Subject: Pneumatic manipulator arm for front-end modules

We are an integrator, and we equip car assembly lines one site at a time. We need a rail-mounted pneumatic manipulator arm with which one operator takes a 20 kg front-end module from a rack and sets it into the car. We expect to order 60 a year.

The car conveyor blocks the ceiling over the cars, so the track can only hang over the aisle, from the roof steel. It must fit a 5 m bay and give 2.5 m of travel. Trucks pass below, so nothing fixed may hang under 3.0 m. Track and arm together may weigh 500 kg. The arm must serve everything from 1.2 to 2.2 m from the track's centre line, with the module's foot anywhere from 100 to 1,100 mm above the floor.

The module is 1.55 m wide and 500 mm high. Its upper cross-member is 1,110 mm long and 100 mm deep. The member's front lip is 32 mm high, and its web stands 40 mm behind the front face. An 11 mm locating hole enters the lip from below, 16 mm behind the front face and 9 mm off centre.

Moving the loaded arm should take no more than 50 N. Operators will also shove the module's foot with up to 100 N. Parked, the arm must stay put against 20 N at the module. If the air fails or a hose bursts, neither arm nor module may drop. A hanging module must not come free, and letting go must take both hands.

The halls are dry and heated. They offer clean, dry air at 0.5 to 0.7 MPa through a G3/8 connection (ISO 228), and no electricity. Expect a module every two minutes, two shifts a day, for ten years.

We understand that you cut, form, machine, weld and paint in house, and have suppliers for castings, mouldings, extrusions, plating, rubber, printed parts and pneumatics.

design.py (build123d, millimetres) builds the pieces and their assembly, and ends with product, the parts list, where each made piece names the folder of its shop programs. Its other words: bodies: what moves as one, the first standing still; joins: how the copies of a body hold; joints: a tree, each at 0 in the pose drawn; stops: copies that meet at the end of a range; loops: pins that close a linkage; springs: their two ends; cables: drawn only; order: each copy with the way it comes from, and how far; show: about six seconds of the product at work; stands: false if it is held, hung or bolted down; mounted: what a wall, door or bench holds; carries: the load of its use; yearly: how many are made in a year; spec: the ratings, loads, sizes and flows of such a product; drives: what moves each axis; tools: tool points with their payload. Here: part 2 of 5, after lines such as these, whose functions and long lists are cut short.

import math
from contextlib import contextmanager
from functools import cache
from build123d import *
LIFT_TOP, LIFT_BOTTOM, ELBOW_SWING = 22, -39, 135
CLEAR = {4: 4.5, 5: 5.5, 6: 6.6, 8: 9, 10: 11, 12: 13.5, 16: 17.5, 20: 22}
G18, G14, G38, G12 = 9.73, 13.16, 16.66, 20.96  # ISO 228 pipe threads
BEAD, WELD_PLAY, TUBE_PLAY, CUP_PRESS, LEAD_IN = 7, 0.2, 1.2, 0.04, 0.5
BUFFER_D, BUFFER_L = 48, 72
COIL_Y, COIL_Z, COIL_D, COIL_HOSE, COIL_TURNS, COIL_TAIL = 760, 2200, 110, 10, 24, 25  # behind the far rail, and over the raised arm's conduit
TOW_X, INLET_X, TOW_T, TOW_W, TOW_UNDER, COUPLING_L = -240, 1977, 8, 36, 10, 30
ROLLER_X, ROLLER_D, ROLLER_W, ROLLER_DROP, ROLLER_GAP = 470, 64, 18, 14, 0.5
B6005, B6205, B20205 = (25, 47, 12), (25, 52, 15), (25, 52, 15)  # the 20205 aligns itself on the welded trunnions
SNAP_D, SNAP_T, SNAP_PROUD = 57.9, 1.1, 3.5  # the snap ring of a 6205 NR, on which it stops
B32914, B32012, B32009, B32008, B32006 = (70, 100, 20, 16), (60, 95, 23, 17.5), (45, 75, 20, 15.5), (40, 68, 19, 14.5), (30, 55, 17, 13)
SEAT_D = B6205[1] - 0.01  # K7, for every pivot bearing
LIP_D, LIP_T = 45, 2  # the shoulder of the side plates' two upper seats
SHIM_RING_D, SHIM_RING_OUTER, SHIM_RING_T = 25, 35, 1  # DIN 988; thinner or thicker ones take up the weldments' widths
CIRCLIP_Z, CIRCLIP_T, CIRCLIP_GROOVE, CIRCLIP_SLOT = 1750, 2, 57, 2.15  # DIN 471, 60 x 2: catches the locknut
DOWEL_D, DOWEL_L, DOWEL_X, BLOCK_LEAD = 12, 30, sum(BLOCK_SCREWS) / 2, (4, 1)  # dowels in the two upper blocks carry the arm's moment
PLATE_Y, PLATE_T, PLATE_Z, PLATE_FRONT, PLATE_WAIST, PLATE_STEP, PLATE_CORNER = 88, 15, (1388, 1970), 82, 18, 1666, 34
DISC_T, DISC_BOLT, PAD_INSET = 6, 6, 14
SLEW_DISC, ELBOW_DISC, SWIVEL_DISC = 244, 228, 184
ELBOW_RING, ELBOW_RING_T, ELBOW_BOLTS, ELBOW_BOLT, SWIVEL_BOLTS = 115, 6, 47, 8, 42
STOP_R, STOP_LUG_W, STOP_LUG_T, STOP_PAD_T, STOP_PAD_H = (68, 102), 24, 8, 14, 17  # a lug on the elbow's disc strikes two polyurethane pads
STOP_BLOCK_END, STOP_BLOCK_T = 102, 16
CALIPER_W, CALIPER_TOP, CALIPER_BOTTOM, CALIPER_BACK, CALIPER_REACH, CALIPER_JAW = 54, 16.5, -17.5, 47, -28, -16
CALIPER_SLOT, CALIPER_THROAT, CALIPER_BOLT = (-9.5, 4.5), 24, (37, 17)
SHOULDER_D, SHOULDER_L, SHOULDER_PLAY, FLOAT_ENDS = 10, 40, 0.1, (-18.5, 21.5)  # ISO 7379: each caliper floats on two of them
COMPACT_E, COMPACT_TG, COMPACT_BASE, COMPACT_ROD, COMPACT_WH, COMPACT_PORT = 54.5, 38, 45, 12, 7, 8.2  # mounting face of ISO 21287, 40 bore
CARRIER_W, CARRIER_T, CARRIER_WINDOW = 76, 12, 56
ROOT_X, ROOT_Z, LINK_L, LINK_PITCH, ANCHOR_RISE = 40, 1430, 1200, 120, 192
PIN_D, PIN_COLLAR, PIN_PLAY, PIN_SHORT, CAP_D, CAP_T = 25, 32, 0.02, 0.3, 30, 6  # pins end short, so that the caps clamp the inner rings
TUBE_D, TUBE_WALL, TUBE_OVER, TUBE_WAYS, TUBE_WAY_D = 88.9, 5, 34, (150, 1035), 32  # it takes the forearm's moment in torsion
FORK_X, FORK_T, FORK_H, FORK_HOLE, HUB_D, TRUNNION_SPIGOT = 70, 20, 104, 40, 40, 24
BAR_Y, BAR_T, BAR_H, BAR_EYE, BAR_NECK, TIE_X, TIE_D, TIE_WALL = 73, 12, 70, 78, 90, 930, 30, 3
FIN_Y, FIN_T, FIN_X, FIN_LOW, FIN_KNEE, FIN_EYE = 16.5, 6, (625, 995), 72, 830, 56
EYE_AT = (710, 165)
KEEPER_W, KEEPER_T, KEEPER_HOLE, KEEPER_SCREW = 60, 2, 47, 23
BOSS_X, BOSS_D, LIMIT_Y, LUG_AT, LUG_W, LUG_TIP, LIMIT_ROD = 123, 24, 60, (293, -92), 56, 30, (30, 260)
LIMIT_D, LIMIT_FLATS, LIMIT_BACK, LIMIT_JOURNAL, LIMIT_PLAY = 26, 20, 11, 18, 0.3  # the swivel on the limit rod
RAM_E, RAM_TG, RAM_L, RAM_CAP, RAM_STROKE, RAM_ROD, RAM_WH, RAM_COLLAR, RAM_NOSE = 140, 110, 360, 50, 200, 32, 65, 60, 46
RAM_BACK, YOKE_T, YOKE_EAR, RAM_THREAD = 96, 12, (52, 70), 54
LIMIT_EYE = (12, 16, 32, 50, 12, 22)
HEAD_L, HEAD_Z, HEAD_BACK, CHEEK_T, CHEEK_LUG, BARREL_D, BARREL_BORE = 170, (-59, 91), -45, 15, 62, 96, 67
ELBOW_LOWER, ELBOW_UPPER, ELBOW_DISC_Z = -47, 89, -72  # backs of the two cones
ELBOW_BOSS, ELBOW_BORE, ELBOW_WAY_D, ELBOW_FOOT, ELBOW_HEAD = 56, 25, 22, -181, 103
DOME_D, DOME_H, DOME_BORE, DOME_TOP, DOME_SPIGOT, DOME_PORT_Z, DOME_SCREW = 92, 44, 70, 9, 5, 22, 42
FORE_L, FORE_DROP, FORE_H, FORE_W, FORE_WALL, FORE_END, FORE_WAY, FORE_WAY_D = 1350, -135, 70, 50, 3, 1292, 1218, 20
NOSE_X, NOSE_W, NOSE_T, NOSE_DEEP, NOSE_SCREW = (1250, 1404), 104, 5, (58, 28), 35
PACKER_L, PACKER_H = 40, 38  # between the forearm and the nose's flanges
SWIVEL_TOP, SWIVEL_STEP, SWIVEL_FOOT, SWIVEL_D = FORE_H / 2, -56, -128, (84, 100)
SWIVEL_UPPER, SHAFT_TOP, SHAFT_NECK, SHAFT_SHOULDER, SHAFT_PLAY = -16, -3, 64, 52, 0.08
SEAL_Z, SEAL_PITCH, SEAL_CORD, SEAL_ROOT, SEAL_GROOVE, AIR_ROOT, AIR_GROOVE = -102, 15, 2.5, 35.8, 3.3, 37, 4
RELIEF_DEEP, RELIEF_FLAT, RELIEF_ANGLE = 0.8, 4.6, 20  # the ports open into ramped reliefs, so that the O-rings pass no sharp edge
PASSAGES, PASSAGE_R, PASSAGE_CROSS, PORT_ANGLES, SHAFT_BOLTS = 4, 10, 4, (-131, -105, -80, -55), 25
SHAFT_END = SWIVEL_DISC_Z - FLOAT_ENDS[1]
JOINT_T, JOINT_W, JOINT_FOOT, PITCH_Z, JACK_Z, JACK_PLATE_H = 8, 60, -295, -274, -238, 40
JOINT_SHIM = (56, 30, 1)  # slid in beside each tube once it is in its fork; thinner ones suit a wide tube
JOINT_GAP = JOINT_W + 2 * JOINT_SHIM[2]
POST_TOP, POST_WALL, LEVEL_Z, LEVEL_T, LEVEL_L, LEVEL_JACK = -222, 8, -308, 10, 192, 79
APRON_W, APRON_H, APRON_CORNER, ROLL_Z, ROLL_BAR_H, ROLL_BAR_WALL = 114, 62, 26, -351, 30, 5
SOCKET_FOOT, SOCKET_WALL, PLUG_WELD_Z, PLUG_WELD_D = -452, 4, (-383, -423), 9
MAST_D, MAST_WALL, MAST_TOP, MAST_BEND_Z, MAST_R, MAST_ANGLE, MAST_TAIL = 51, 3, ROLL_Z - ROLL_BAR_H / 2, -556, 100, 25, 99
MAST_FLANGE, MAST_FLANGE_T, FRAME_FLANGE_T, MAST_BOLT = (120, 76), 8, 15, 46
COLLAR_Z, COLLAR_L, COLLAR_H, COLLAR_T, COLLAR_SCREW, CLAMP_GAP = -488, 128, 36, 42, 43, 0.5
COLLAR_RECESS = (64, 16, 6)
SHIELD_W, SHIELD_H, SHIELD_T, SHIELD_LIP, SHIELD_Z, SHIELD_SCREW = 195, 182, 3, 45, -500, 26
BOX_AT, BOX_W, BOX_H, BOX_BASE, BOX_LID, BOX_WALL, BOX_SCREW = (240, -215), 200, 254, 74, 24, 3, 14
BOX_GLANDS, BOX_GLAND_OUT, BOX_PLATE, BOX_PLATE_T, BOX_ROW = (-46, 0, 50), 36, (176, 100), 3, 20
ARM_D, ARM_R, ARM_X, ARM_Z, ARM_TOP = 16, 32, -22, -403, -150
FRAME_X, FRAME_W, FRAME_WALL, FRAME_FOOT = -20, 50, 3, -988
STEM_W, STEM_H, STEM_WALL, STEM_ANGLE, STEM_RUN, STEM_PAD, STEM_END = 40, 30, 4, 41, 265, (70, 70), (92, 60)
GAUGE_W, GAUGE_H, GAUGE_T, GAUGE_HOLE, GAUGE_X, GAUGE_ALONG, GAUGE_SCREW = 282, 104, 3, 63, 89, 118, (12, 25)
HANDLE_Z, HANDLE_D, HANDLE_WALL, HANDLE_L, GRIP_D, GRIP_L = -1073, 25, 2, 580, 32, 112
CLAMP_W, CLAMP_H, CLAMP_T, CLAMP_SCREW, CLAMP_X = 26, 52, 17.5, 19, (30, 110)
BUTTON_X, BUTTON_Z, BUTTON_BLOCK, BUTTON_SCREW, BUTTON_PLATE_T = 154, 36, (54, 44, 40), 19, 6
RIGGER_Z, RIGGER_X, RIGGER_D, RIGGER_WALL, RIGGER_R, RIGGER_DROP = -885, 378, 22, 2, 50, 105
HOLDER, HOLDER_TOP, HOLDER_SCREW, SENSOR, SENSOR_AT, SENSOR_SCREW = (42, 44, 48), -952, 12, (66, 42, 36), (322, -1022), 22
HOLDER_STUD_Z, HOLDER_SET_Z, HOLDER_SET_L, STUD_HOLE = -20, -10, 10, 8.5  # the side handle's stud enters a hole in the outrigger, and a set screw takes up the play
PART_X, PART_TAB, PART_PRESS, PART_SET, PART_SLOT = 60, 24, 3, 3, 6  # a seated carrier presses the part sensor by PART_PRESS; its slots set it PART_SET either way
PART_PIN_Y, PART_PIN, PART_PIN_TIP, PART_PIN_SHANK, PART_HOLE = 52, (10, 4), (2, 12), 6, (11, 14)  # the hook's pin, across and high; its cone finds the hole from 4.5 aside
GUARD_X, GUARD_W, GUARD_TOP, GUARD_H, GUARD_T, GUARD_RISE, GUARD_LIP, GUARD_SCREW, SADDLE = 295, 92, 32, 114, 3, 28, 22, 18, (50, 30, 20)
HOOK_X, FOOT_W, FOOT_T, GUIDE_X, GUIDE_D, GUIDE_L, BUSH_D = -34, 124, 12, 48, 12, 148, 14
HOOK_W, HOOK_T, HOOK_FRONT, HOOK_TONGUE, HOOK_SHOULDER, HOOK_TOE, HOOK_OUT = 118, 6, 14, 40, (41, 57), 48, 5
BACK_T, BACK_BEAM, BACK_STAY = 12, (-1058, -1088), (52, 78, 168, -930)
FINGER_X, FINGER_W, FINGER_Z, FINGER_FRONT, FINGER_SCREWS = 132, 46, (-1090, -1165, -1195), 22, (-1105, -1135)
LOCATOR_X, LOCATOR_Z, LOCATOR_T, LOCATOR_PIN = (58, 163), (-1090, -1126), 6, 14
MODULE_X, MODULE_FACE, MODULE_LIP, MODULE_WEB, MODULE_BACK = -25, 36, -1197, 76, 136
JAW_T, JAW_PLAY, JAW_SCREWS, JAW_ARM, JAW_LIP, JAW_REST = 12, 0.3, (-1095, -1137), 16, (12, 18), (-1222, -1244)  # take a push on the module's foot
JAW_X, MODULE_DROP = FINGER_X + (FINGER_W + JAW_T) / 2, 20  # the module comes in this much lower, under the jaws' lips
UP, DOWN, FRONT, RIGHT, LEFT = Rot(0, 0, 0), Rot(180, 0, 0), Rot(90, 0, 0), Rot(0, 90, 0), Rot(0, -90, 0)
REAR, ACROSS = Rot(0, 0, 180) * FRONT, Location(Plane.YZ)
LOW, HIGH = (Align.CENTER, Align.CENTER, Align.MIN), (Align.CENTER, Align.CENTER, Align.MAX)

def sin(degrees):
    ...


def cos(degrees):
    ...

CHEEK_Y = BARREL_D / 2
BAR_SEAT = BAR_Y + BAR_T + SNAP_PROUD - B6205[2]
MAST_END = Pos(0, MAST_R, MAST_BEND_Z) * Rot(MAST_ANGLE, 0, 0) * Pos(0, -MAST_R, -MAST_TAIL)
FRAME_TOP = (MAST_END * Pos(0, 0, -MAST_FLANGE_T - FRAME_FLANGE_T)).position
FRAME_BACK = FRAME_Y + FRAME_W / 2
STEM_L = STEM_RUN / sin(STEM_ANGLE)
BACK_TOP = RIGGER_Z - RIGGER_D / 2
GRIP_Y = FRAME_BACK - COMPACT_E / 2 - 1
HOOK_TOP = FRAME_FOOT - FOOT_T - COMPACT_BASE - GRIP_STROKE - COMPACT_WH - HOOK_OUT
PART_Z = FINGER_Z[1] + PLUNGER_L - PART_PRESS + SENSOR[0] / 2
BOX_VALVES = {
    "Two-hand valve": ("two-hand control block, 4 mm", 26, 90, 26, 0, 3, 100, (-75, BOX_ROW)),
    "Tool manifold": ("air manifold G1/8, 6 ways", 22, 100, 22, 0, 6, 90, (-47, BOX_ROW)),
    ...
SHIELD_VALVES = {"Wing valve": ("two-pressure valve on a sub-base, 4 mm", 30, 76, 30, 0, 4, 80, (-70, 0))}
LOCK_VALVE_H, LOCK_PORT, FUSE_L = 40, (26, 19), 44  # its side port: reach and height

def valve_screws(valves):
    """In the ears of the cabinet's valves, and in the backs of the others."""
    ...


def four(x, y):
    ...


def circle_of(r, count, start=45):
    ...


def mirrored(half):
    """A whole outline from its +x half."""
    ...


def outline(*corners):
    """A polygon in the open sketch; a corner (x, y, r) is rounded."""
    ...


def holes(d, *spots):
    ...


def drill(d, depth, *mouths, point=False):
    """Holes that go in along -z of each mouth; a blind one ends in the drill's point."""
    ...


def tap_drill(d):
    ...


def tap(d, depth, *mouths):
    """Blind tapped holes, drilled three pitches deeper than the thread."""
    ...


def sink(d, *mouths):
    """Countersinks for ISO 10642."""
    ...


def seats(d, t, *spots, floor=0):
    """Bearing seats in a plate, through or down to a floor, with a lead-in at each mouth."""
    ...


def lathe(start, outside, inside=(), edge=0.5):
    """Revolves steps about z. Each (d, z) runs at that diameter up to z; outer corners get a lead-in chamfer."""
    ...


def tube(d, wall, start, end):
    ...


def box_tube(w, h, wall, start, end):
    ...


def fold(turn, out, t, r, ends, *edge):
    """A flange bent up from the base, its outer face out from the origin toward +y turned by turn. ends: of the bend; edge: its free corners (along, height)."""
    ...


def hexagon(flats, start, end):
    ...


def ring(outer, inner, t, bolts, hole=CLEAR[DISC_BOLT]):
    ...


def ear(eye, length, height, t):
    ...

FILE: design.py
def make_fork_ear():
    return ear(BAR_H - 6, FORK_X + FORK_T + 8, FORK_H - 14, BAR_T)


def make_yoke_ear():
    return ear(YOKE_EAR[0], RAM_BACK - YOKE_T, YOKE_EAR[1], BAR_T)


def make_yoke_plate():
    with BuildPart() as plate:
        with BuildSketch():
            RectangleRounded(RAM_E, RAM_E, 12)
            holes(RAM_COLLAR + 0.5, (0, 0))
            holes(CLEAR[12], *four(RAM_TG / 2, RAM_TG / 2))
        extrude(amount=YOKE_T)
    return plate.part


def trunnion(reach):
    """reach: from its plate to the bearing."""
    end = reach + B6205[2] - PIN_SHORT
    with BuildPart() as pin:
        lathe(-BAR_T, [(TRUNNION_SPIGOT, 0), (PIN_COLLAR, reach - SHIM_RING_T), (PIN_D, end)])
        tap(6, 14, Pos(0, 0, end))
    return pin.part


def make_link_trunnion():
    return trunnion(PLATE_Y - BAR_Y - BAR_T)


def make_bar_trunnion():
    return trunnion(PLATE_Y + LIP_T - BAR_Y - BAR_T)


def make_yoke_trunnion():
    return trunnion(PLATE_Y + LIP_T - RAM_E / 2)


def make_fin():
    """Two of these stand on the lower link and take the cylinder's pull."""
    foot, (x, z), r = math.sqrt(TUBE_D ** 2 / 4 - FIN_Y ** 2), EYE_AT, FIN_EYE / 2
    with BuildPart() as fin:
        with BuildSketch():
            outline((FIN_X[0], foot), (FIN_X[1], foot), (FIN_X[1] - 20, FIN_LOW, 10), (FIN_KNEE, FIN_LOW, 40), (x + r * cos(40), z + r * sin(40)), (x - r * cos(25), z + r * sin(25)))
            with Locations(EYE_AT):
                Circle(r)
            holes(PIN_D, EYE_AT)
        extrude(amount=FIN_T)
    return fin.part


def hub(half):
    with BuildPart() as sleeve:
        lathe(-half, [(PIN_COLLAR, 2 - half), (HUB_D - WELD_PLAY, half - 2), (PIN_COLLAR, half)], [(PIN_D, half)])
    return sleeve.part


def make_link_hub():
    return hub(CHEEK_Y - SHIM_RING_T)


def make_head_hub():
    return hub(BAR_SEAT - 2 * SHIM_RING_T)


def pivot_pin(stack):
    half = stack - PIN_SHORT
    with BuildPart() as pin:
        lathe(-half, [(PIN_D - PIN_PLAY, half)], edge=1)
        tap(6, 13, Pos(0, 0, half), Pos(0, 0, -half) * DOWN)
    return pin.part


def make_lower_pin():
    return pivot_pin(CHEEK_Y + CHEEK_T)


def make_upper_pin():
    return pivot_pin(BAR_SEAT + B6205[2])


def make_eye_pin():
    return pivot_pin(FIN_Y + FIN_T)


def make_pin_cap():
    with BuildPart() as cap:
        tube(CAP_D, (CAP_D - CLEAR[6]) / 2, 0, CAP_T)
        chamfer(cap.faces().sort_by(Axis.Z)[-1].outer_wire().edges(), 1)
        sink(6, Pos(0, 0, CAP_T))
    return cap.part


def upper_bar(lug):
    with BuildPart() as bar:
        with BuildSketch():
            Circle(BAR_H / 2)
            outline((0, -BAR_H / 2), (LINK_L - BAR_NECK, -BAR_H / 2), (LINK_L, -BAR_EYE / 2), (LINK_L, BAR_EYE / 2), (LINK_L - BAR_NECK, BAR_H / 2), (0, BAR_H / 2))
            with Locations((LINK_L, 0)):
                Circle(BAR_EYE / 2)
            if lug:
                x, z = LUG_AT
                outline((x - LUG_W / 2, -BAR_H / 2), (x - LUG_TIP / 2, z), (x + LUG_TIP / 2, z), (x + LUG_W / 2, -BAR_H / 2))
                with Locations(LUG_AT):
                    Circle(LUG_TIP / 2)
                holes(LIMIT_JOURNAL, LUG_AT)
            holes(TRUNNION_SPIGOT + WELD_PLAY, (0, 0))
        extrude(amount=BAR_T)
        seats(SEAT_D, BAR_T, (LINK_L, 0))
    return bar.part


def make_near_bar():
    return upper_bar(lug=True)


def make_far_bar():
    return upper_bar(lug=False)


def make_bar_tie():
    with BuildPart() as tie:
        tube(TIE_D, TIE_WALL, -BAR_Y, BAR_Y)
    return tie.part


def make_limit_boss():
    """Welded in both walls of the link tube; z = 0 is the face for the rod end."""
    with BuildPart() as boss:
        lathe(LIMIT_EYE[1] / 2 - LIMIT_Y - TUBE_D / 2 - 2, [(BOSS_D - WELD_PLAY, 0)], edge=1)
        tap(12, 24, UP)
    return boss.part


def make_limit_swivel():
    """Turns in the near bar's lug and slides on the limit rod between its nuts; z = 0 is the rod's axis."""
    shoulder, end = BAR_Y - LIMIT_Y - LIMIT_PLAY, BAR_Y + BAR_T - LIMIT_Y + LIMIT_PLAY
    with BuildPart() as swivel:
        lathe(-LIMIT_BACK, [(LIMIT_D, shoulder), (LIMIT_JOURNAL - 0.1, end)])
        with Locations(*[(s * (LIMIT_FLATS + LIMIT_D) / 2, 0, shoulder) for s in (-1, 1)]):
            Box(LIMIT_D, LIMIT_D, shoulder + LIMIT_BACK, align=HIGH, mode=Mode.SUBTRACT)
        drill(CLEAR[12], LIMIT_FLATS, Pos(LIMIT_FLATS / 2, 0, 0) * RIGHT)
        tap(6, 12, Pos(0, 0, end))
    return swivel.part


# Head and forearm

def make_head_cheek():
    low, top, r = *HEAD_Z, CHEEK_LUG / 2
    with BuildPart() as cheek:
        with BuildSketch():
            outline((HEAD_BACK, low, 5), (HEAD_L, low), (HEAD_L, top), (r + 12, top, 10), (r * cos(20), LINK_PITCH + r * sin(20)), (-r * cos(10), LINK_PITCH + r * sin(10)), (HEAD_BACK, 40))
            with Locations((0, LINK_PITCH)):
                Circle(r)
            holes(HUB_D, (0, LINK_PITCH))
            holes(4, *four(KEEPER_SCREW, KEEPER_SCREW))
        extrude(amount=CHEEK_T)
        seats(SEAT_D, CHEEK_T, (0, 0))
    return cheek.part


def make_head_barrel(allowance=0):
    """allowance: left a side in the seats, which are bored after welding."""
    seat, width = B32009[1] - CUP_PRESS - 2 * allowance, B32009[2]
    with BuildPart() as barrel:
        lathe(HEAD_Z[0], [(BARREL_D, HEAD_Z[1])], [(seat, ELBOW_LOWER + width), (BARREL_BORE, ELBOW_UPPER - width), (seat, HEAD_Z[1])], edge=1)
        tap(4, 9, *[Pos(x, y, HEAD_Z[1]) for x, y in circle_of(DOME_SCREW, 3, 60)])
    return barrel.part


def caliper_tongue(pad):
    """In the open sketch: the arm that holds a caliper, with the window for its cylinder."""
    end = pad + CALIPER_BACK + 2
    outline((0, -CARRIER_W / 2), (end, -CARRIER_W / 2, 12), (end, CARRIER_W / 2, 12), (0, CARRIER_W / 2))
    with Locations((pad, 0)):
        RectangleRounded(CARRIER_WINDOW, CARRIER_WINDOW, 4, mode=Mode.SUBTRACT)
    holes(8, *[(pad + CALIPER_BOLT[0], s * CALIPER_BOLT[1]) for s in (-1, 1)])


def stop_face(r):
    """A point of the face that backs a stop pad, r along the lug at the end of the elbow's swing."""
    angle, off = 180 - ELBOW_SWING, STOP_LUG_W / 2 + STOP_PAD_T
    return r * cos(angle) + off * sin(angle), r * sin(angle) - off * cos(angle)


def make_caliper_carrier():
    (near, _), (far, wide) = map(stop_face, STOP_R)
    with BuildPart() as carrier:
        with BuildSketch():
            outline((near, -CARRIER_W / 2), (far, -wide, 4), (STOP_BLOCK_END, -wide, 4), (STOP_BLOCK_END, wide, 4), (far, wide, 4), (near, CARRIER_W / 2))
            caliper_tongue(ELBOW_DISC / 2 - PAD_INSET)
            holes(BARREL_D, (0, 0))
        extrude(amount=CARRIER_T)
    return carrier.part


def make_stop_block():
    near, far = map(stop_face, STOP_R)
    with BuildPart() as block:
        with BuildSketch():
            outline(near, (STOP_BLOCK_END, near[1]), (STOP_BLOCK_END, far[1], 4), far)
        extrude(amount=STOP_BLOCK_T)
    return block.part


def make_elbow_cap():
    """Comes off for setting the elbow's bearings."""
    with BuildPart() as cap:
        lathe(-DOME_SPIGOT, [(B32009[1] - 0.2, 0), (DOME_D, DOME_H)], [(DOME_BORE, DOME_H - DOME_TOP), (0, DOME_H)])
        drill(25, DOME_TOP, Pos(0, 0, DOME_H))
        drill(G14, DOME_D / 2 - 20, Pos(DOME_D / 2, 0, DOME_PORT_Z) * RIGHT)
        drill(CLEAR[4], DOME_H, *[Pos(x, y, DOME_H) for x, y in circle_of(DOME_SCREW, 3, 60)])
    return cap.part


def make_elbow_spindle():
    with BuildPart() as spindle:
        lathe(ELBOW_FOOT, [(ELBOW_BOSS, ELBOW_LOWER), (B32009[0], ELBOW_HEAD)], [(ELBOW_BORE, ELBOW_HEAD)], edge=1)
        drill(ELBOW_WAY_D, ELBOW_BOSS / 2, Pos(ELBOW_BOSS / 2, 0, FORE_DROP) * RIGHT)
    return spindle.part


def make_elbow_ring():
    return ring(ELBOW_RING, ELBOW_BOSS, ELBOW_RING_T, ELBOW_BOLTS, CLEAR[ELBOW_BOLT])


def make_elbow_disc():
    return ring(ELBOW_DISC, ELBOW_BOSS + 2 * BEAD, DISC_T, ELBOW_BOLTS, CLEAR[ELBOW_BOLT])


def make_stop_lug():
    """Welded on the elbow's disc opposite the forearm, where the linings never come."""
    with BuildPart() as lug:
        with BuildSketch():
            with Locations((sum(STOP_R) / 2, 0)):
                RectangleRounded(STOP_R[1] - STOP_R[0] + 8, STOP_LUG_W, 3)
        extrude(amount=STOP_LUG_T)
    return lug.part


def make_forearm():
    """Along z, y is up; its root is coped to the spindle's boss."""
    with BuildPart() as arm:
        box_tube(FORE_W, FORE_H, FORE_WALL, 16, FORE_END)
        drill(ELBOW_BOSS, FORE_H, Pos(0, FORE_H / 2, 0) * REAR)
        drill(FORE_WAY_D, FORE_WALL, Pos(0, FORE_H / 2, FORE_WAY) * REAR)
    return arm.part


def make_nose():
    """Drawn flanges up, about the swivel's axis."""
    t, (back, front) = NOSE_T, (x - FORE_L for x in NOSE_X)
    with BuildPart() as nose:
        with BuildSketch():
            with Locations((back, 0)):
                Rectangle(front - back, NOSE_W - 4 * t, align=(Align.MIN, Align.CENTER))
            holes(CLEAR[6], *circle_of(NOSE_SCREW, 4))
        extrude(amount=t)
        fold(0, NOSE_W / 2, t, t, (back, front), (back, NOSE_DEEP[0], 4), (front, NOSE_DEEP[1], 4))
        fold(180, NOSE_W / 2, t, t, (-front, -back), (-front, NOSE_DEEP[1], 4), (-back, NOSE_DEEP[0], 4))
    return nose.part


def make_nose_packer():
    with BuildPart() as packer:
        Box((NOSE_W - FORE_W) / 2 - NOSE_T, PACKER_H, PACKER_L, align=LOW)
    return packer.part


# Swivel with its four-passage rotary union

def air_level(k):
    return SEAL_Z + SEAL_PITCH * (k + 0.5)


def swivel_port(k):
    z = air_level(k)
    return Rot(0, 0, PORT_ANGLES[k]) * Pos(SWIVEL_D[z < SWIVEL_STEP] / 2, 0, z) * RIGHT


def make_swivel_housing():
    land, lower, upper = B32008[0], SWIVEL_FOOT + B32008[2], SWIVEL_UPPER - B32006[2]
    with BuildPart() as housing:
        lathe(SWIVEL_FOOT, [(SWIVEL_D[1], SWIVEL_STEP), (SWIVEL_D[0], SWIVEL_TOP)],
              [(B32008[1] - CUP_PRESS, lower), (B32008[1] - 8, lower + 2), (land, upper - 2), (B32006[1] - 6, upper), (B32006[1] - CUP_PRESS, SWIVEL_TOP)], edge=0.8)
        with BuildSketch(Plane.XZ):
            with Locations(*[(land / 2, air_level(k)) for k in range(PASSAGES)]):
                flat, mouth = RELIEF_FLAT / 2, RELIEF_FLAT / 2 + RELIEF_DEEP / math.tan(math.radians(RELIEF_ANGLE))
                Polygon((0, -mouth), (RELIEF_DEEP, -flat), (RELIEF_DEEP, flat), (0, mouth), align=None)
        revolve(axis=Axis.Z, mode=Mode.SUBTRACT)
        drill(6, SWIVEL_D[0] / 2, Pos(SWIVEL_D[0] / 2, 0, 0) * RIGHT)
        tap(6, 14, *[Pos(x, y, SWIVEL_TOP) for x, y in circle_of(NOSE_SCREW, 4)], *[Pos(x, y, SWIVEL_FOOT) * DOWN for x, y in circle_of(SWIVEL_BOLTS, 4)])
        drill(tap_drill(5), SWIVEL_D[0] / 2 - 6, *[swivel_port(k) for k in range(PASSAGES)])
        drill(5, 7, *[swivel_port(k) for k in range(PASSAGES)])
    return housing.part


def make_swivel_shaft():
    land, seat, upper = B32008[0], SWIVEL_FOOT + B32008[2], SWIVEL_UPPER - B32006[2]
    with BuildPart() as shaft:
        lathe(SHAFT_END, [(SHAFT_NECK, SWIVEL_FOOT - 2), (SHAFT_SHOULDER, SWIVEL_FOOT), (land, seat), (land - SHAFT_PLAY, upper - 3), (B32006[0], SHAFT_TOP)], edge=0.8)
        with BuildSketch(Plane.XZ):
            with Locations(*[(SEAL_ROOT / 2, SEAL_Z + k * SEAL_PITCH) for k in range(PASSAGES + 1)]):
                Rectangle(5, SEAL_GROOVE, align=(Align.MIN, Align.CENTER))
            with Locations(*[(AIR_ROOT / 2, air_level(k)) for k in range(PASSAGES)]):
                Rectangle(5, AIR_GROOVE, align=(Align.MIN, Align.CENTER))
        revolve(axis=Axis.Z, mode=Mode.SUBTRACT)
        for k, (x, y) in enumerate(circle_of(PASSAGE_R, PASSAGES, 0)):
            drill(tap_drill(G18), air_level(k) + 2 - SHAFT_END, Pos(x, y, SHAFT_END) * DOWN, point=True)
            drill(G18, 9, Pos(x, y, SHAFT_END) * DOWN)
            drill(PASSAGE_CROSS, land / 2 - PASSAGE_R, Rot(0, 0, 90 * k) * Pos(land / 2, 0, air_level(k)) * RIGHT)
        tap(8, 11, *[Pos(x, y, SHAFT_END) * DOWN for x, y in circle_of(SHAFT_BOLTS, 4)])
    return shaft.part


def make_swivel_disc():
    with BuildPart() as disc:
        add(ring(SWIVEL_DISC, SHAFT_NECK + 2, DISC_T, SWIVEL_BOLTS))
        sink(6, *[Pos(x, y, DISC_T) for x, y in circle_of(SWIVEL_BOLTS, 4)])
    return disc.part


# Tool column: a fork and a levelling head set the gripper's pitch and roll

def make_fork_top():
    with BuildPart() as top:
        with BuildSketch():
            RectangleRounded(CARRIER_W, JOINT_GAP + 2 * JOINT_T + 4, 4)
            caliper_tongue(SWIVEL_DISC / 2 - PAD_INSET)
            holes(2 * PASSAGE_R + 14, (0, 0))
            holes(CLEAR[8], *circle_of(SHAFT_BOLTS, 4))
        extrude(amount=CARRIER_T)
    return top.part


def make_fork_cheek():
    x = JOINT_W / 2 + 3
    with BuildPart() as cheek:
        with BuildSketch():
            outline(*mirrored([(x, JOINT_FOOT, 10), (x, SHAFT_END - CARRIER_T)]))
            holes(CLEAR[12], (0, PITCH_Z))
        extrude(amount=JOINT_T)
    return cheek.part


def make_jack_plate():
    with BuildPart() as plate:
        with BuildSketch():
            RectangleRounded(JOINT_GAP + JOINT_T, JACK_PLATE_H, 3)
            holes(8, (0, 0))
        extrude(amount=JOINT_T)
    return plate.part


def make_level_post():
    with BuildPart() as post:
        box_tube(JOINT_W, JOINT_W, POST_WALL, LEVEL_Z + LEVEL_T, POST_TOP)
        drill(CLEAR[12], JOINT_W, Pos(JOINT_W / 2, 0, PITCH_Z) * RIGHT)
    return post.part


def make_level_plate():
    with BuildPart() as plate:
        with BuildSketch():
            RectangleRounded(LEVEL_L, JOINT_GAP + 2 * JOINT_T, 8)
            holes(JOINT_W / 2, (0, 0))
            holes(10, (-LEVEL_JACK, 0), (LEVEL_JACK, 0))
        extrude(amount=LEVEL_T)
    return plate.part


def make_apron():
    x, c = APRON_W / 2, APRON_CORNER
    with BuildPart() as apron:
        with BuildSketch():
            outline(*mirrored([(x - c, -APRON_H, 8), (x, c - APRON_H, 8), (x, 0)]))
            with Locations((0, ROLL_Z - LEVEL_Z)):
                SlotOverall(52, CLEAR[12], mode=Mode.SUBTRACT)
        extrude(amount=JOINT_T)
    return apron.part


def make_joint_shim():
    length, width, t = JOINT_SHIM
    with BuildPart() as shim:
        with BuildSketch():
            RectangleRounded(length, width, 3)
            holes(CLEAR[12], (0, 0))
        extrude(amount=t)
    return shim.part


def make_roll_bar():
    with BuildPart() as bar:
        box_tube(JOINT_W, ROLL_BAR_H, ROLL_BAR_WALL, -LEVEL_L / 2, LEVEL_L / 2)
        drill(CLEAR[12], JOINT_W, Pos(JOINT_W / 2, 0, 0) * RIGHT)
    return bar.part


def make_mast_socket():
    with BuildPart() as socket:
        box_tube(JOINT_W, JOINT_W, SOCKET_WALL, SOCKET_FOOT, MAST_TOP)
        drill(PLUG_WELD_D, SOCKET_WALL, *[Pos(0, -JOINT_W / 2, z) * FRONT for z in PLUG_WELD_Z])
    return socket.part


def make_box_arm():
    with BuildPart() as arm:
        with BuildLine(Plane.XZ) as path:
            FilletPolyline((ARM_X, ARM_Z), (BOX_AT[0], ARM_Z), (BOX_AT[0], ARM_TOP), radius=ARM_R)
        with BuildSketch(Plane.YZ.offset(ARM_X)):
            with Locations((0, ARM_Z)):
                Circle(ARM_D / 2)
        sweep(path=path.line)
    return arm.part


def make_box_plate():
    with BuildPart() as plate:
        with BuildSketch():
            with Locations((0, BOX_ROW)):
                RectangleRounded(*BOX_PLATE, 10)
            holes(CLEAR[5], *valve_screws(BOX_VALVES))
        extrude(amount=BOX_PLATE_T)
    return plate.part


def make_mast():
    with BuildPart() as mast:
        with BuildLine(Plane.YZ) as path:
            Line((0, MAST_TOP), (0, MAST_BEND_Z))
            bend = CenterArc((MAST_R, MAST_BEND_Z), MAST_R, 180, MAST_ANGLE)
            Line(bend @ 1, (MAST_END.position.Y, MAST_END.position.Z))
        with BuildSketch(Plane.XY.offset(MAST_TOP)):
            Circle(MAST_D / 2)
            Circle(MAST_D / 2 - MAST_WALL, mode=Mode.SUBTRACT)
        sweep(path=path.line)
    return mast.part


def mast_flange(t, hole):
    with BuildPart() as flange:
        with BuildSketch():
            RectangleRounded(*MAST_FLANGE, 8)
            holes(hole, (-MAST_BOLT, 0), (MAST_BOLT, 0))
        extrude(amount=t)
    return flange.part


def make_mast_flange():
    return mast_flange(MAST_FLANGE_T, CLEAR[12])


def make_frame_flange():
    return mast_flange(FRAME_FLANGE_T, 12)


def clamp_half(length, t, width, bore, screw, hole, corner):
    """Half of a split clamp for a tube along z; the split lies on y = 0."""
    with BuildPart() as half:
        with BuildSketch():
            outline(*mirrored([(length / 2, CLAMP_GAP), (length / 2, CLAMP_GAP + t, corner)]))
            holes(bore, (0, 0))
        extrude(amount=width / 2, both=True)
        drill(hole, t, *[Pos(s * screw, CLAMP_GAP + t, 0) * REAR for s in (-1, 1)])
    return half.part


def make_collar_clamp():
    length, width, depth = COLLAR_RECESS
    with BuildPart() as clamp:
        add(clamp_half(COLLAR_L, COLLAR_T, COLLAR_H, MAST_D, COLLAR_SCREW, CLEAR[8], 12))
        with BuildSketch(Plane.XZ.offset(-CLAMP_GAP - COLLAR_T)):
            SlotOverall(length, width)
        extrude(amount=depth, mode=Mode.SUBTRACT)
    return clamp.part


def make_collar_saddle():
    with BuildPart() as saddle:
        add(clamp_half(COLLAR_L, COLLAR_T, COLLAR_H, MAST_D, COLLAR_SCREW, tap_drill(8), 12))
        drill(8, 22, *[Pos(s * COLLAR_SCREW, CLAMP_GAP, 0) * FRONT for s in (-1, 1)])
        tap(5, 12, *[Pos(s * SHIELD_SCREW, CLAMP_GAP + COLLAR_T, 0) * REAR for s in (-1, 1)])
    return saddle.part


def make_bar_clamp():
    return clamp_half(CLAMP_H, CLAMP_T, CLAMP_W, HANDLE_D, CLAMP_SCREW, CLEAR[6], 2)


def make_bar_saddle():
    return clamp_half(CLAMP_H, CLAMP_T, CLAMP_W, HANDLE_D, CLAMP_SCREW, 6, 2)


def make_valve_shield():
    t, x = SHIELD_T, SHIELD_W / 2
    with BuildPart() as shield:
        with BuildSketch():
            Rectangle(SHIELD_W, SHIELD_H - 5 * t)
            holes(CLEAR[5], *[(s * SHIELD_SCREW, COLLAR_Z - SHIELD_Z) for s in (-1, 1)])
            holes(CLEAR[5], *valve_screws(SHIELD_VALVES))
        extrude(amount=t)
        for turn in (0, 180):
            fold(turn, SHIELD_H / 2, t, 1.5 * t, (-x, x), (-x, SHIELD_LIP, 6), (x, SHIELD_LIP, 6))
    return shield.part


# Gripper

def make_frame_post():
    with BuildPart() as post:
        box_tube(FRAME_W, FRAME_W, FRAME_WALL, FRAME_FOOT - FRAME_TOP.Z, FRAME_W)
        split(bisect_by=Plane.XY.rotated((MAST_ANGLE, 0, 0)), keep=Keep.BOTTOM)
    return post.part


def make_stem_pad():
    with BuildPart() as pad:
        with BuildSketch():
            RectangleRounded(*STEM_PAD, 6)
        extrude(amount=JOINT_T)
    return pad.part


def make_stem():
    """Along z from its upper end; +y faces the operator."""
    cut = Plane.XY.rotated((STEM_ANGLE - 90, 0, 0))
    with BuildPart() as stem:
        box_tube(STEM_W, STEM_H, STEM_WALL, -STEM_H, STEM_L + STEM_H)
        split(bisect_by=cut, keep=Keep.TOP)
        split(bisect_by=Plane((0, 0, STEM_L), z_dir=cut.z_dir), keep=Keep.BOTTOM)
        drill(4, STEM_WALL, *[Pos(x, STEM_H / 2, GAUGE_ALONG + z) * REAR for x, z in four(*GAUGE_SCREW)])
    return stem.part


def make_stem_end():
    with BuildPart() as end:
        with BuildSketch():
            RectangleRounded(*STEM_END, 5)
            holes(CLEAR[6], *four(CLAMP_X[0], CLAMP_SCREW))
        extrude(amount=JOINT_T)
    return end.part


def make_gauge_plate():
    """Its two openings take 63 mm panel gauges, which this tool goes without."""
    with BuildPart() as plate:
        with BuildSketch():
            SlotOverall(GAUGE_W, GAUGE_H)
            holes(GAUGE_HOLE, (-GAUGE_X, 0), (GAUGE_X, 0))
            holes(CLEAR[4], *four(*GAUGE_SCREW))
        extrude(amount=GAUGE_T)
    return plate.part


def make_handlebar():
    with BuildPart() as bar:
        tube(HANDLE_D, HANDLE_WALL, -HANDLE_L / 2, HANDLE_L / 2)
    return bar.part


def make_button_plate():
    w, h, _ = BUTTON_BLOCK
    inner, outer, top = CLAMP_X[1] - CLAMP_W / 2 - BUTTON_X, w / 2, BUTTON_Z + h / 2
    with BuildPart() as plate:
        with BuildSketch():
            outline((inner, -CLAMP_H / 2, 3), (-outer, -CLAMP_H / 2), (-outer, -top, 3), (outer, -top, 3), (outer, top, 3), (-outer, top, 3), (-outer, CLAMP_H / 2), (inner, CLAMP_H / 2, 3))
            holes(CLEAR[6], *[(CLAMP_X[1] - BUTTON_X, s * CLAMP_SCREW) for s in (-1, 1)])
            holes(22, (0, -BUTTON_Z), (0, BUTTON_Z))
            holes(CLEAR[4], *four(BUTTON_SCREW, BUTTON_Z))
        extrude(amount=BUTTON_PLATE_T)
    return plate.part


def make_button_block():
    """Takes a 22 mm air button, indicator or selector."""
    depth = BUTTON_BLOCK[2]
    with BuildPart() as block:
        Box(*BUTTON_BLOCK, align=LOW)
        drill(tap_drill(22), depth, Pos(0, 0, depth))
        drill(22, 14, Pos(0, 0, depth))
        tap(4, 10, *[Pos(s * BUTTON_SCREW, 0, 0) * DOWN for s in (-1, 1)])
    return block.part


def make_outrigger():
    with BuildPart() as bar:
        with BuildLine(Plane.XZ) as path:
            FilletPolyline((-RIGGER_X, -RIGGER_DROP), (-RIGGER_X, 0), (RIGGER_X, 0), (RIGGER_X, -RIGGER_DROP), radius=RIGGER_R)
        with BuildSketch(Plane(origin=(-RIGGER_X, 0, -RIGGER_DROP))):
            Circle(RIGGER_D / 2)
            Circle(RIGGER_D / 2 - RIGGER_WALL, mode=Mode.SUBTRACT)
        sweep(path=path.line)
        drill(STUD_HOLE, RIGGER_D / 2, *[Pos(s * RIGGER_X, -RIGGER_D / 2, HOLDER_TOP + HOLDER_STUD_Z - RIGGER_Z) * FRONT for s in (-1, 1)])
    return bar.part


def make_end_holder():
    """Slides on the outrigger's end; the side handle seats on its front, and the handle's stud pins it to the tube. z = 0 is its top."""
    w, d, h = HOLDER
    with BuildPart() as holder:
        Box(w, d, h, align=HIGH)
        drill(RIGGER_D + 0.2, h, UP)
        drill(8, d / 2, Pos(0, -d / 2, HOLDER_STUD_Z) * FRONT, Pos(0, d / 2, HOLDER_SET_Z) * REAR)
        tap(5, 10, *[Pos(s * (w / 2 - 5), d / 2, HOLDER_SCREW - h) * REAR for s in (-1, 1)])
    return holder.part


def make_sensor_plate():
    x, z = SENSOR_AT[0] - RIGGER_X, SENSOR_AT[1] - HOLDER_TOP
    w, _, h = HOLDER
    with BuildPart() as plate:
        with BuildSketch():
            outline((-w / 2 - 3, -h / 2, 4), (-w / 2 - 3, -h - 4, 3), (x - SENSOR[0] / 2, -h - 4, 4), (x - SENSOR[0] / 2, z - 10, 4), (-w / 4, z - 10, 8), (w / 2 + 3, -h, 8), (w / 2 + 3, -h / 2, 4))
            holes(CLEAR[5], *[(s * (w / 2 - 5), HOLDER_SCREW - h) for s in (-1, 1)], *[(x + s * SENSOR_SCREW, z) for s in (-1, 1)])
        extrude(amount=GUARD_T)
    return plate.part


def make_guard():
    """Drawn on its front face; its lower edge is folded back."""
    t, x, foot = GUARD_T, GUARD_W / 2, GUARD_H - GUARD_RISE
    with BuildPart() as guard:
        with BuildSketch():
            outline(*mirrored([(x, 2 * t - foot), (x, GUARD_RISE - 0.7 * GUARD_H, 40), (GUARD_TOP / 2, GUARD_RISE, 8)]))
            holes(CLEAR[5], (0, -GUARD_SCREW), (0, GUARD_SCREW))
        extrude(amount=t)
        fold(180, foot, t, t, (-x, x), (-x, GUARD_LIP, 3), (x, GUARD_LIP, 3))
    return guard.part


def make_guard_saddle():
    """Draws a guard against the outrigger."""
    (length, depth, width), front = SADDLE, CLAMP_GAP - RIGGER_D / 2
    with BuildPart() as saddle:
        with BuildSketch():
            outline(*mirrored([(length / 2, front), (length / 2, front + depth, 4)]))
            with Locations((0, -RIGGER_D / 2)):
                SlotCenterToCenter(RIGGER_D, RIGGER_D, rotation=90, mode=Mode.SUBTRACT)
        extrude(amount=width / 2, both=True)
        tap(5, 12, *[Pos(s * GUARD_SCREW, front, 0) * FRONT for s in (-1, 1)])
    return saddle.part


def make_foot_plate():
    with BuildPart() as foot:
        with BuildSketch():
            RectangleRounded(FOOT_W, 2 * (FRAME_BACK - GRIP_Y), 4)
            holes(5, *four(COMPACT_TG / 2, COMPACT_TG / 2))
            holes(BUSH_D, (-GUIDE_X, 0), (GUIDE_X, 0))
        extrude(amount=FOOT_T)
    return foot.part

def make_back_plate():
    """Carries the fingers, the jaws and the part sensor, with a stay up to the outrigger on the right."""
    left, right, (high, low), (stay_in, stay_out, stay_end, stay_low) = FRAME_X - FRAME_W / 2 + 6, FRAME_X + FRAME_W / 2 - 6, BACK_BEAM, BACK_STAY
    inner, outer, foot = FINGER_X - FINGER_W / 2, JAW_X + 10, FINGER_Z[1] + JAW_ARM + 1
    tab_in, tab_out, tab_foot = PART_X - PART_TAB / 2, PART_X + PART_TAB / 2, PART_Z - SENSOR_SCREW - PART_SET - 12
    with BuildPart() as plate:
        with BuildSketch():
            outline((left, BACK_TOP), (left, high, 6), (-inner + 22, high), (-inner, high + 40, 10), (-inner - 22, high), (-outer, high, 4), (-outer, foot, 4), (-inner, foot, 4), (-inner, low, 6),
                    (tab_in, low, 4), (tab_in, tab_foot, 4), (tab_out, tab_foot, 4), (tab_out, low, 4),
                    (inner, low, 6), (inner, foot, 4), (outer, foot, 4), (outer, high, 4), (stay_out, high, 6), (stay_out, stay_low, 6), (stay_end, stay_low, 3), (stay_end, BACK_TOP, 3),
                    (stay_in, BACK_TOP, 3), (stay_in, high, 6), (right, high, 6), (right, BACK_TOP))
            holes(CLEAR[6], *[(s * x, z) for s in (-1, 1) for x, levels in ((FINGER_X, FINGER_SCREWS), (JAW_X, JAW_SCREWS)) for z in levels])
            with Locations(*[(PART_X, PART_Z + s * SENSOR_SCREW) for s in (-1, 1)]):
                SlotCenterToCenter(2 * PART_SET, PART_SLOT, rotation=90, mode=Mode.SUBTRACT)
        extrude(amount=BACK_T)
    return plate.part


def make_finger():
    """Drawn from the side; it seats on the module's carrier and reaches down its front."""
    top, seat, tip = FINGER_Z
    with BuildPart() as finger:
        with BuildSketch():
            outline((FINGER_FRONT, top, 3), (FINGER_FRONT, tip, 3), (MODULE_FACE - 4, tip), (MODULE_FACE, tip + 10), (MODULE_FACE, seat, 6.5), (FRAME_BACK, seat, 3), (FRAME_BACK, top))
        extrude(amount=FINGER_W / 2, both=True)
        tap(6, 20, *[Pos(FRAME_BACK, z, 0) * RIGHT for z in FINGER_SCREWS])
        tap(6, 18, Pos(FINGER_FRONT, FINGER_SCREWS[0], 0) * LEFT)
    return finger.part


def make_jaw():
    """Drawn from the side. Its lip lies behind the carrier's top and its rest before the carrier's web, so the module can't tip."""
    seat, (lip_t, lip_h), (rest_top, rest_foot) = FINGER_Z[1], JAW_LIP, JAW_REST
    face, web, back, top = MODULE_FACE - JAW_PLAY, MODULE_WEB - JAW_PLAY, MODULE_BACK + JAW_PLAY, JAW_SCREWS[0] + 10
    with BuildPart() as jaw:
        with BuildSketch():
            outline((FINGER_FRONT, seat + JAW_ARM, 10), (FINGER_FRONT, rest_foot, 6), (web, rest_foot, 2), (web, rest_top - 3), (web - 6, rest_top), (face, rest_top, 4), (face, seat, 5),
                    (back, seat, 4), (back, seat - lip_h + 10), (back + 5, seat - lip_h), (back + lip_t, seat - lip_h, 3), (back + lip_t, seat + JAW_ARM, 6),
                    (FRAME_BACK, seat + JAW_ARM, 1), (FRAME_BACK, top), (FRAME_BACK - 28, top, 6))
        extrude(amount=JAW_T)
        tap(6, 15, *[Pos(FRAME_BACK, z, JAW_T / 2) * RIGHT for z in JAW_SCREWS])
    return jaw.part


def make_locator():
    """A pointer that the operator sets on the carrier's mark."""
    (left, right), (top, low) = LOCATOR_X, LOCATOR_Z
    with BuildPart() as plate:
        with BuildSketch():
            outline((left, top, 4), (left, FINGER_Z[1], 5), (left + LOCATOR_PIN, FINGER_Z[1], 5), (left + LOCATOR_PIN, low - 12, 4), (FINGER_X - 30, low - 12, 4), (FINGER_X - 24, low), (right, low, 4), (right, top, 4))
            holes(CLEAR[6], (FINGER_X, FINGER_SCREWS[0]))
        extrude(amount=LOCATOR_T)
    return plate.part


def make_hook():
    """Drawn on its front face; y = 0 is its top."""
    t, x, tongue, foot = HOOK_T, HOOK_W / 2, HOOK_TONGUE / 2, HOOK_TOP - MODULE_LIP + HOOK_T
    r, rod = 8, GRIP_Y - HOOK_FRONT
    with BuildPart() as hook:
        with BuildSketch():
            outline(*mirrored([(tongue, t + r - foot), (tongue, -HOOK_SHOULDER[1], 4), (x - 14, -HOOK_SHOULDER[1], 8), (x, -HOOK_SHOULDER[0], 8), (x, -t - r)]))
        extrude(amount=t)
        fold(0, 0, t, r, (-x, x), (-x, rod + 16, 8), (x, rod + 16, 8))
        fold(180, foot, t, r, (-tongue, tongue), (-tongue, HOOK_TOE, 10), (tongue, HOOK_TOE, 10))
        drill(CLEAR[8], t, Pos(0, 0, rod) * REAR)
        drill(CLEAR[6], t, *[Pos(s * GUIDE_X, 0, rod) * REAR for s in (-1, 1)])
        drill(PART_PIN_SHANK, t, Pos(0, -foot, PART_PIN_Y - HOOK_FRONT) * FRONT)
    return hook.part


def make_hook_pin():
    (d, high), (tip, whole), shank = PART_PIN, PART_PIN_TIP, PART_PIN_SHANK / 2 + 0.015
    with BuildPart() as pin:
        with BuildSketch(Plane.XZ):
            outline((0, -HOOK_T), (shank - LEAD_IN, -HOOK_T), (shank, LEAD_IN - HOOK_T), (shank, 0), (d / 2, 0), (d / 2, high), (tip / 2, whole), (0, whole))
        revolve(axis=Axis.Z)
    return pin.part


def make_guide_rod():
    with BuildPart() as rod:
        lathe(0, [(GUIDE_D - 0.04, GUIDE_L)])
        tap(6, 13, DOWN)
    return rod.part


# Standard parts. Screws: head, height, key. Nuts: flats, height, height with the nylon ring.
CAP_HEADS = {4: (7, 4, 3), 5: (8.5, 5, 4), 6: (10, 6, 5), 8: (13, 8, 6)}
BUTTON_HEADS = {4: (7.6, 2.2, 2.5), 5: (9.5, 2.75, 3), 10: (17.5, 5.5, 6)}
HEX_HEADS = {6: (10, 4), 8: (13, 5.3), 10: (16, 6.4), 12: (18, 7.5), 16: (24, 10)}
WASHERS = {8: (16, 8.4, 1.6), 12: (24, 13, 2.5)}
NUTS = {6: (10, 5.2, 7), 8: (13, 6.8, 9.2), 10: (16, 8.4, 11.4), 12: (18, 10.8, 14.4), 16: (24, 14.8, 19.6), 20: (30, 18, 24)}


def key_socket(flats, top, depth):
    with BuildSketch(Plane.XY.offset(top), mode=Mode.PRIVATE) as socket:
        RegularPolygon(flats / 2, 6, major_radius=False)
    extrude(socket.sketch, -depth, mode=Mode.SUBTRACT)


def make_cap_screw(d, length):
    head, high, key = CAP_HEADS[d]
    with BuildPart() as screw:
        lathe(-length, [(d, 0), (head, high)], edge=0.3)
        key_socket(key, high, 0.6 * high)
    return screw.part


def make_button_screw(d, length):
    head, high, key = BUTTON_HEADS[d]
    with BuildPart() as screw:
        with BuildSketch(Plane.XZ):
            Polygon((0, -length), (d / 2, -length), (d / 2, 0), (head / 2, 0), (head / 2, 0.15 * high), (0.42 * head, 0.6 * high), (0.26 * head, high), (0, high), align=None)
        revolve(axis=Axis.Z)
        key_socket(key, high, 0.6 * high)
    return screw.part


def make_sunk_screw(d, length):
    with BuildPart() as screw:
        Cylinder(d / 2, length, align=HIGH)
        Cone(d / 2, 1.12 * d, 0.62 * d, align=HIGH)
        key_socket(CAP_HEADS[d][2] - 1, 0, 0.4 * d)
    return screw.part


def make_bolt(d, length):
    with BuildPart() as bolt:
        Cylinder(d / 2, length, align=HIGH)
        hexagon(HEX_HEADS[d][0], 0, HEX_HEADS[d][1])
    return bolt.part


def make_set_screw(d, length):
    with BuildPart() as screw:
        lathe(-length, [(d, 0)], edge=1)
        key_socket(d / 2, 0, d / 2)
    return screw.part


def make_shoulder_screw():
    """z = 0 is the shoulder's end."""
    with BuildPart() as screw:
        lathe(-13, [(8, -2.8), (6.25, 0), (SHOULDER_D, SHOULDER_L), (16, SHOULDER_L + 7)], edge=0.3)
        key_socket(5, SHOULDER_L + 7, 4.2)
    return screw.part


def make_threaded_rod(d, length):
    with BuildPart() as rod:
        lathe(-length, [(d, 0)])
    return rod.part


def thin_nut(d, flats, high):
    with BuildPart() as nut:
        hexagon(flats, 0, high)
        drill(d, high, DOWN)
    return nut.part


def make_nut(d):
    return thin_nut(d, *NUTS[d][:2])


def make_lock_nut(d):
    flats, high, whole = NUTS[d]
    with BuildPart() as nut:
        add(make_nut(d))
        tube(0.9 * flats, (0.9 * flats - d) / 2, high, whole)
    return nut.part


def make_sleeve(outer, bore, length):
    with BuildPart() as sleeve:
        tube(outer, (outer - bore) / 2, 0, length)
    return sleeve.part


def make_clinch_nut(d, hole, outer, high):
    with BuildPart() as nut:
        lathe(-0.9, [(hole, 0), (outer, high)], [(d, high)], edge=0)
    return nut.part


def make_knob_screw(length):
    with BuildPart() as knob:
        lathe(-length, [(6, 0), (13, 5), (22, 15)], edge=1)
    return knob.part


def make_shim_ring():
    with BuildPart() as ring:
        with BuildSketch():
            Circle(SHIM_RING_OUTER / 2)
            Circle(SHIM_RING_D / 2 + 0.03, mode=Mode.SUBTRACT)
        extrude(amount=SHIM_RING_T)
    return ring.part


def make_dowel():
    with BuildPart() as dowel:
        lathe(0, [(DOWEL_D, DOWEL_L)], edge=1.2)
    return dowel.part


def make_circlip():
    inner, lug, back, gap, wide = CIRCLIP_GROOVE / 2, 7.4, 5.8, 6.3, 5
    with BuildPart() as clip:
        with BuildSketch():
            with Locations((0, 0.2 * back)):
                Circle(inner + 0.8 * back)
            Rectangle(gap + 2 * wide, inner + lug, align=(Align.CENTER, Align.MAX))
            Circle(inner + lug, mode=Mode.INTERSECT)
            Rectangle(gap, inner + lug, align=(Align.CENTER, Align.MAX), mode=Mode.SUBTRACT)
            holes(CIRCLIP_GROOVE, (0, 0))
            holes(2.5, *[(s * (gap + wide) / 2, 3 - inner - lug) for s in (-1, 1)])
        extrude(amount=CIRCLIP_T)
    return clip.part


def make_grease_nipple():
    """DIN 71412 A, M6."""
    with BuildPart() as nipple:
        with BuildSketch(Plane.XZ):
            outline((0, -5.5), (2.4, -5.5), (3, -4.9), (3, 3), (2.45, 4.4), (2.45, 5.8), (3.25, 6.8), (3.25, 7.9), (1.6, 10.5), (0, 10.5))
        revolve(axis=Axis.Z)
        with BuildSketch():
            RegularPolygon(3.5, 6, major_radius=False, rotation=30)
        extrude(amount=3)
        drill(2.5, 8.5, Pos(0, 0, 3))
        drill(2, 0.5, Pos(0, 0, 10.5))
        with Locations((0, 0, 9.6)):
            Sphere(0.9)
    return nipple.part


def make_bearing_nut(size):
    d, outer, high, _ = size
    with BuildPart() as nut:
        lathe(0, [(outer - 8, 1.5), (outer, high)], [(d, high)])
        with PolarLocations(outer / 2, 4):
            Box(5, 6, high, align=LOW, mode=Mode.SUBTRACT)
    return nut.part


def make_outer_ring(size):
    d, outer, width = size
    return make_sleeve(outer, outer - 0.26 * (outer - d), width)


def make_snap_outer_ring():
    with BuildPart() as ring:
        add(make_outer_ring(B6205))
        tube(SNAP_D, (SNAP_D - B6205[1]) / 2, B6205[2] - SNAP_PROUD, B6205[2] - SNAP_PROUD + SNAP_T)
    return ring.part


def make_inner_ring(size):
    d, outer, width = size
    return make_sleeve(d + 0.3 * (outer - d), d, width)


def make_rolling_set(size):
    """Balls or rollers with their cage and two black seals, drawn as one ring."""
    d, outer, width = size
    with BuildPart() as seals:
        lathe(0.6, [(outer - 0.26 * (outer - d), width - 0.6)], [(d + 0.3 * (outer - d) + 0.06, width - 0.6)], edge=0)
    return seals.part


def raceway(size, z):
    d, outer, _, cup = size
    return outer / 2 - (outer - d) * (0.17 - 0.11 * z / cup)


def make_cup(size):
    _, outer, _, cup = size
    with BuildPart() as ring:
        with BuildSketch(Plane.XZ):
            Polygon((raceway(size, 0), 0), (outer / 2, 0), (outer / 2, cup), (raceway(size, cup), cup), align=None)
        revolve(axis=Axis.Z)
    return ring.part


def make_cone(size):
    """The inner ring with its rollers."""
    d, outer, width, cup = size
    rib = d / 2 + 0.27 * (outer - d)
    with BuildPart() as ring:
        with BuildSketch(Plane.XZ):
            Polygon((d / 2, 0.6), (raceway(size, 0.6) - 0.03, 0.6), (raceway(size, cup) - 0.03, cup), (rib, cup + 1.5), (rib, width), (d / 2, width), align=None)
        revolve(axis=Axis.Z)
    return ring.part


def make_shaft_seal(d, outer, width):
    with BuildPart() as seal:
        lathe(0, [(outer, width)], [(outer - 5, width - 2), (d, width)], edge=0)
    return seal.part


def make_o_ring():
    with BuildPart() as seal:
        Torus((SEAL_ROOT + B32008[0]) / 4, SEAL_CORD / 2)
    return seal.part


def make_rod_eye(size):
    """The bore runs along z and the shank along x."""
    bore, width, head, length, thread, depth = size
    with BuildPart() as eye:
        Cylinder(head / 2, 0.7 * width)
        Box(0.55 * length, 1.3 * thread, 0.7 * width, align=(Align.MIN, Align.CENTER, Align.CENTER))
        with Locations(Pos(length, 0, 0) * RIGHT):
            Cylinder(0.7 * thread, 0.48 * length, align=HIGH)
        drill(thread, depth, Pos(length, 0, 0) * RIGHT)
        Sphere(0.86 * bore + 0.03, mode=Mode.SUBTRACT)
    return eye.part


def make_eye_ball(size):
    bore, width, *_ = size
    with BuildPart() as ball:
        Sphere(0.86 * bore)
        Cylinder(bore, width, mode=Mode.INTERSECT)
        Cylinder(bore / 2, width, mode=Mode.SUBTRACT)
    return ball.part


# Bought units

def make_buffer():
    with BuildPart() as buffer:
        with BuildSketch(Plane.XZ):
            outline((0, -18), (5, -18), (5, 0), (BUFFER_D / 2 + 1, 0), (BUFFER_D / 2 - 3, 0.55 * BUFFER_L, 60), (10, BUFFER_L, 6), (0, BUFFER_L))
        revolve(axis=Axis.Z)
    return buffer.part


def make_roller_stud():
    foot = -ROLLER_DROP - ROLLER_W
    with BuildPart() as stud:
        lathe(foot - 3, [(22, foot - 0.2), (15, 0.2 - ROLLER_DROP), (22, 0), (10, 20)])
    return stud.part


def make_roller_tyre():
    with BuildPart() as tyre:
        lathe(-ROLLER_DROP - ROLLER_W, [(ROLLER_D, -ROLLER_DROP)], [(15.06, -ROLLER_DROP)], edge=1)
    return tyre.part


def make_hose_coupling():
    with BuildPart() as coupling:
        lathe(-TOW_T - 10, [(G38, 0), (17, COUPLING_L)], [(12, -4), (8, COUPLING_L)])
        hexagon(22, 0, 9)
        drill(8, 9, Pos(0, 0, 9))
    return coupling.part


def make_coiled_hose():
    """Along z, in half turns; each end is led in to the axis."""
    length, r, a = INLET_X - TOW_X - TOW_T - 2 * COUPLING_L, COIL_D / 2, COIL_TAIL
    with BuildPart() as hose:
        with BuildLine() as path:
            ends = [(0, -a, a), (r, -a, a), *[(r * (-1) ** k, 0, a + (length - 2 * a) * k / (2 * COIL_TURNS)) for k in range(2 * COIL_TURNS + 1)], (r, a, length - a), (0, a, length - a), (0, 0, length)]
            start, way = Vector(), Vector(0, 0, 1)
            for end in map(Vector, ends):
                edge = Line(start, end) if (end - start).cross(way).length < 1e-6 else TangentArc(start, end, tangent=way)
                start, way = end, edge % 1
        with BuildSketch():
            Circle(COIL_HOSE / 2)
        sweep(path=path.line)
    return hose.part


def make_fitting(thread, hose, length):
    with BuildPart() as fitting:
        lathe(-0.55 * thread, [(thread, 0), (thread + 2.2, length - 3), (hose + 4, length)], [(hose - 1.5, 3), (hose, length)], edge=0.4)
    return fitting.part


def elbow_mouth(hose):
    return 2 * hose + 6, 0, hose + 7


def make_elbow(thread, hose, top=0, top_d=0):
    """A push-in elbow, its mouth toward +x; valves of this build carry a head on top."""
    reach, _, high = elbow_mouth(hose)
    with BuildPart() as elbow:
        lathe(-0.6 * thread - 1, [(thread, 0), (max(thread + 3, hose + 6), high + hose / 2 + 3)])
        if top:
            lathe(high + hose / 2 + 3, [(top_d, top)], edge=1.5)
        with Locations(Pos(0, 0, high) * RIGHT):
            Cylinder(hose / 2 + 2, reach, align=LOW)
        drill(hose, reach, Pos(reach, 0, high) * RIGHT)
        drill(0.55 * thread, 0.6 * thread + 1 + high, Pos(0, 0, high))
    return elbow.part


def make_silencer():
    with BuildPart() as silencer:
        lathe(-11, [(G12, 0), (25, 7), (19, 34)], edge=1.5)
    return silencer.part


def make_lock_valve():
    """A banjo body: the line comes in at +x and the pilot on top."""
    reach, high = LOCK_PORT
    with BuildPart() as valve:
        lathe(-0.6 * G12 - 1, [(G12, 0), (28, LOCK_VALVE_H)], edge=1)
        with Locations(Pos(0, 0, high) * RIGHT):
            Cylinder(12, reach, align=LOW)
        drill(G38, 12, Pos(reach, 0, high) * RIGHT)
        drill(11, reach, Pos(reach, 0, high) * RIGHT)
        drill(11.5, 0.6 * G12 + 1 + high, Pos(0, 0, high))
    return valve.part
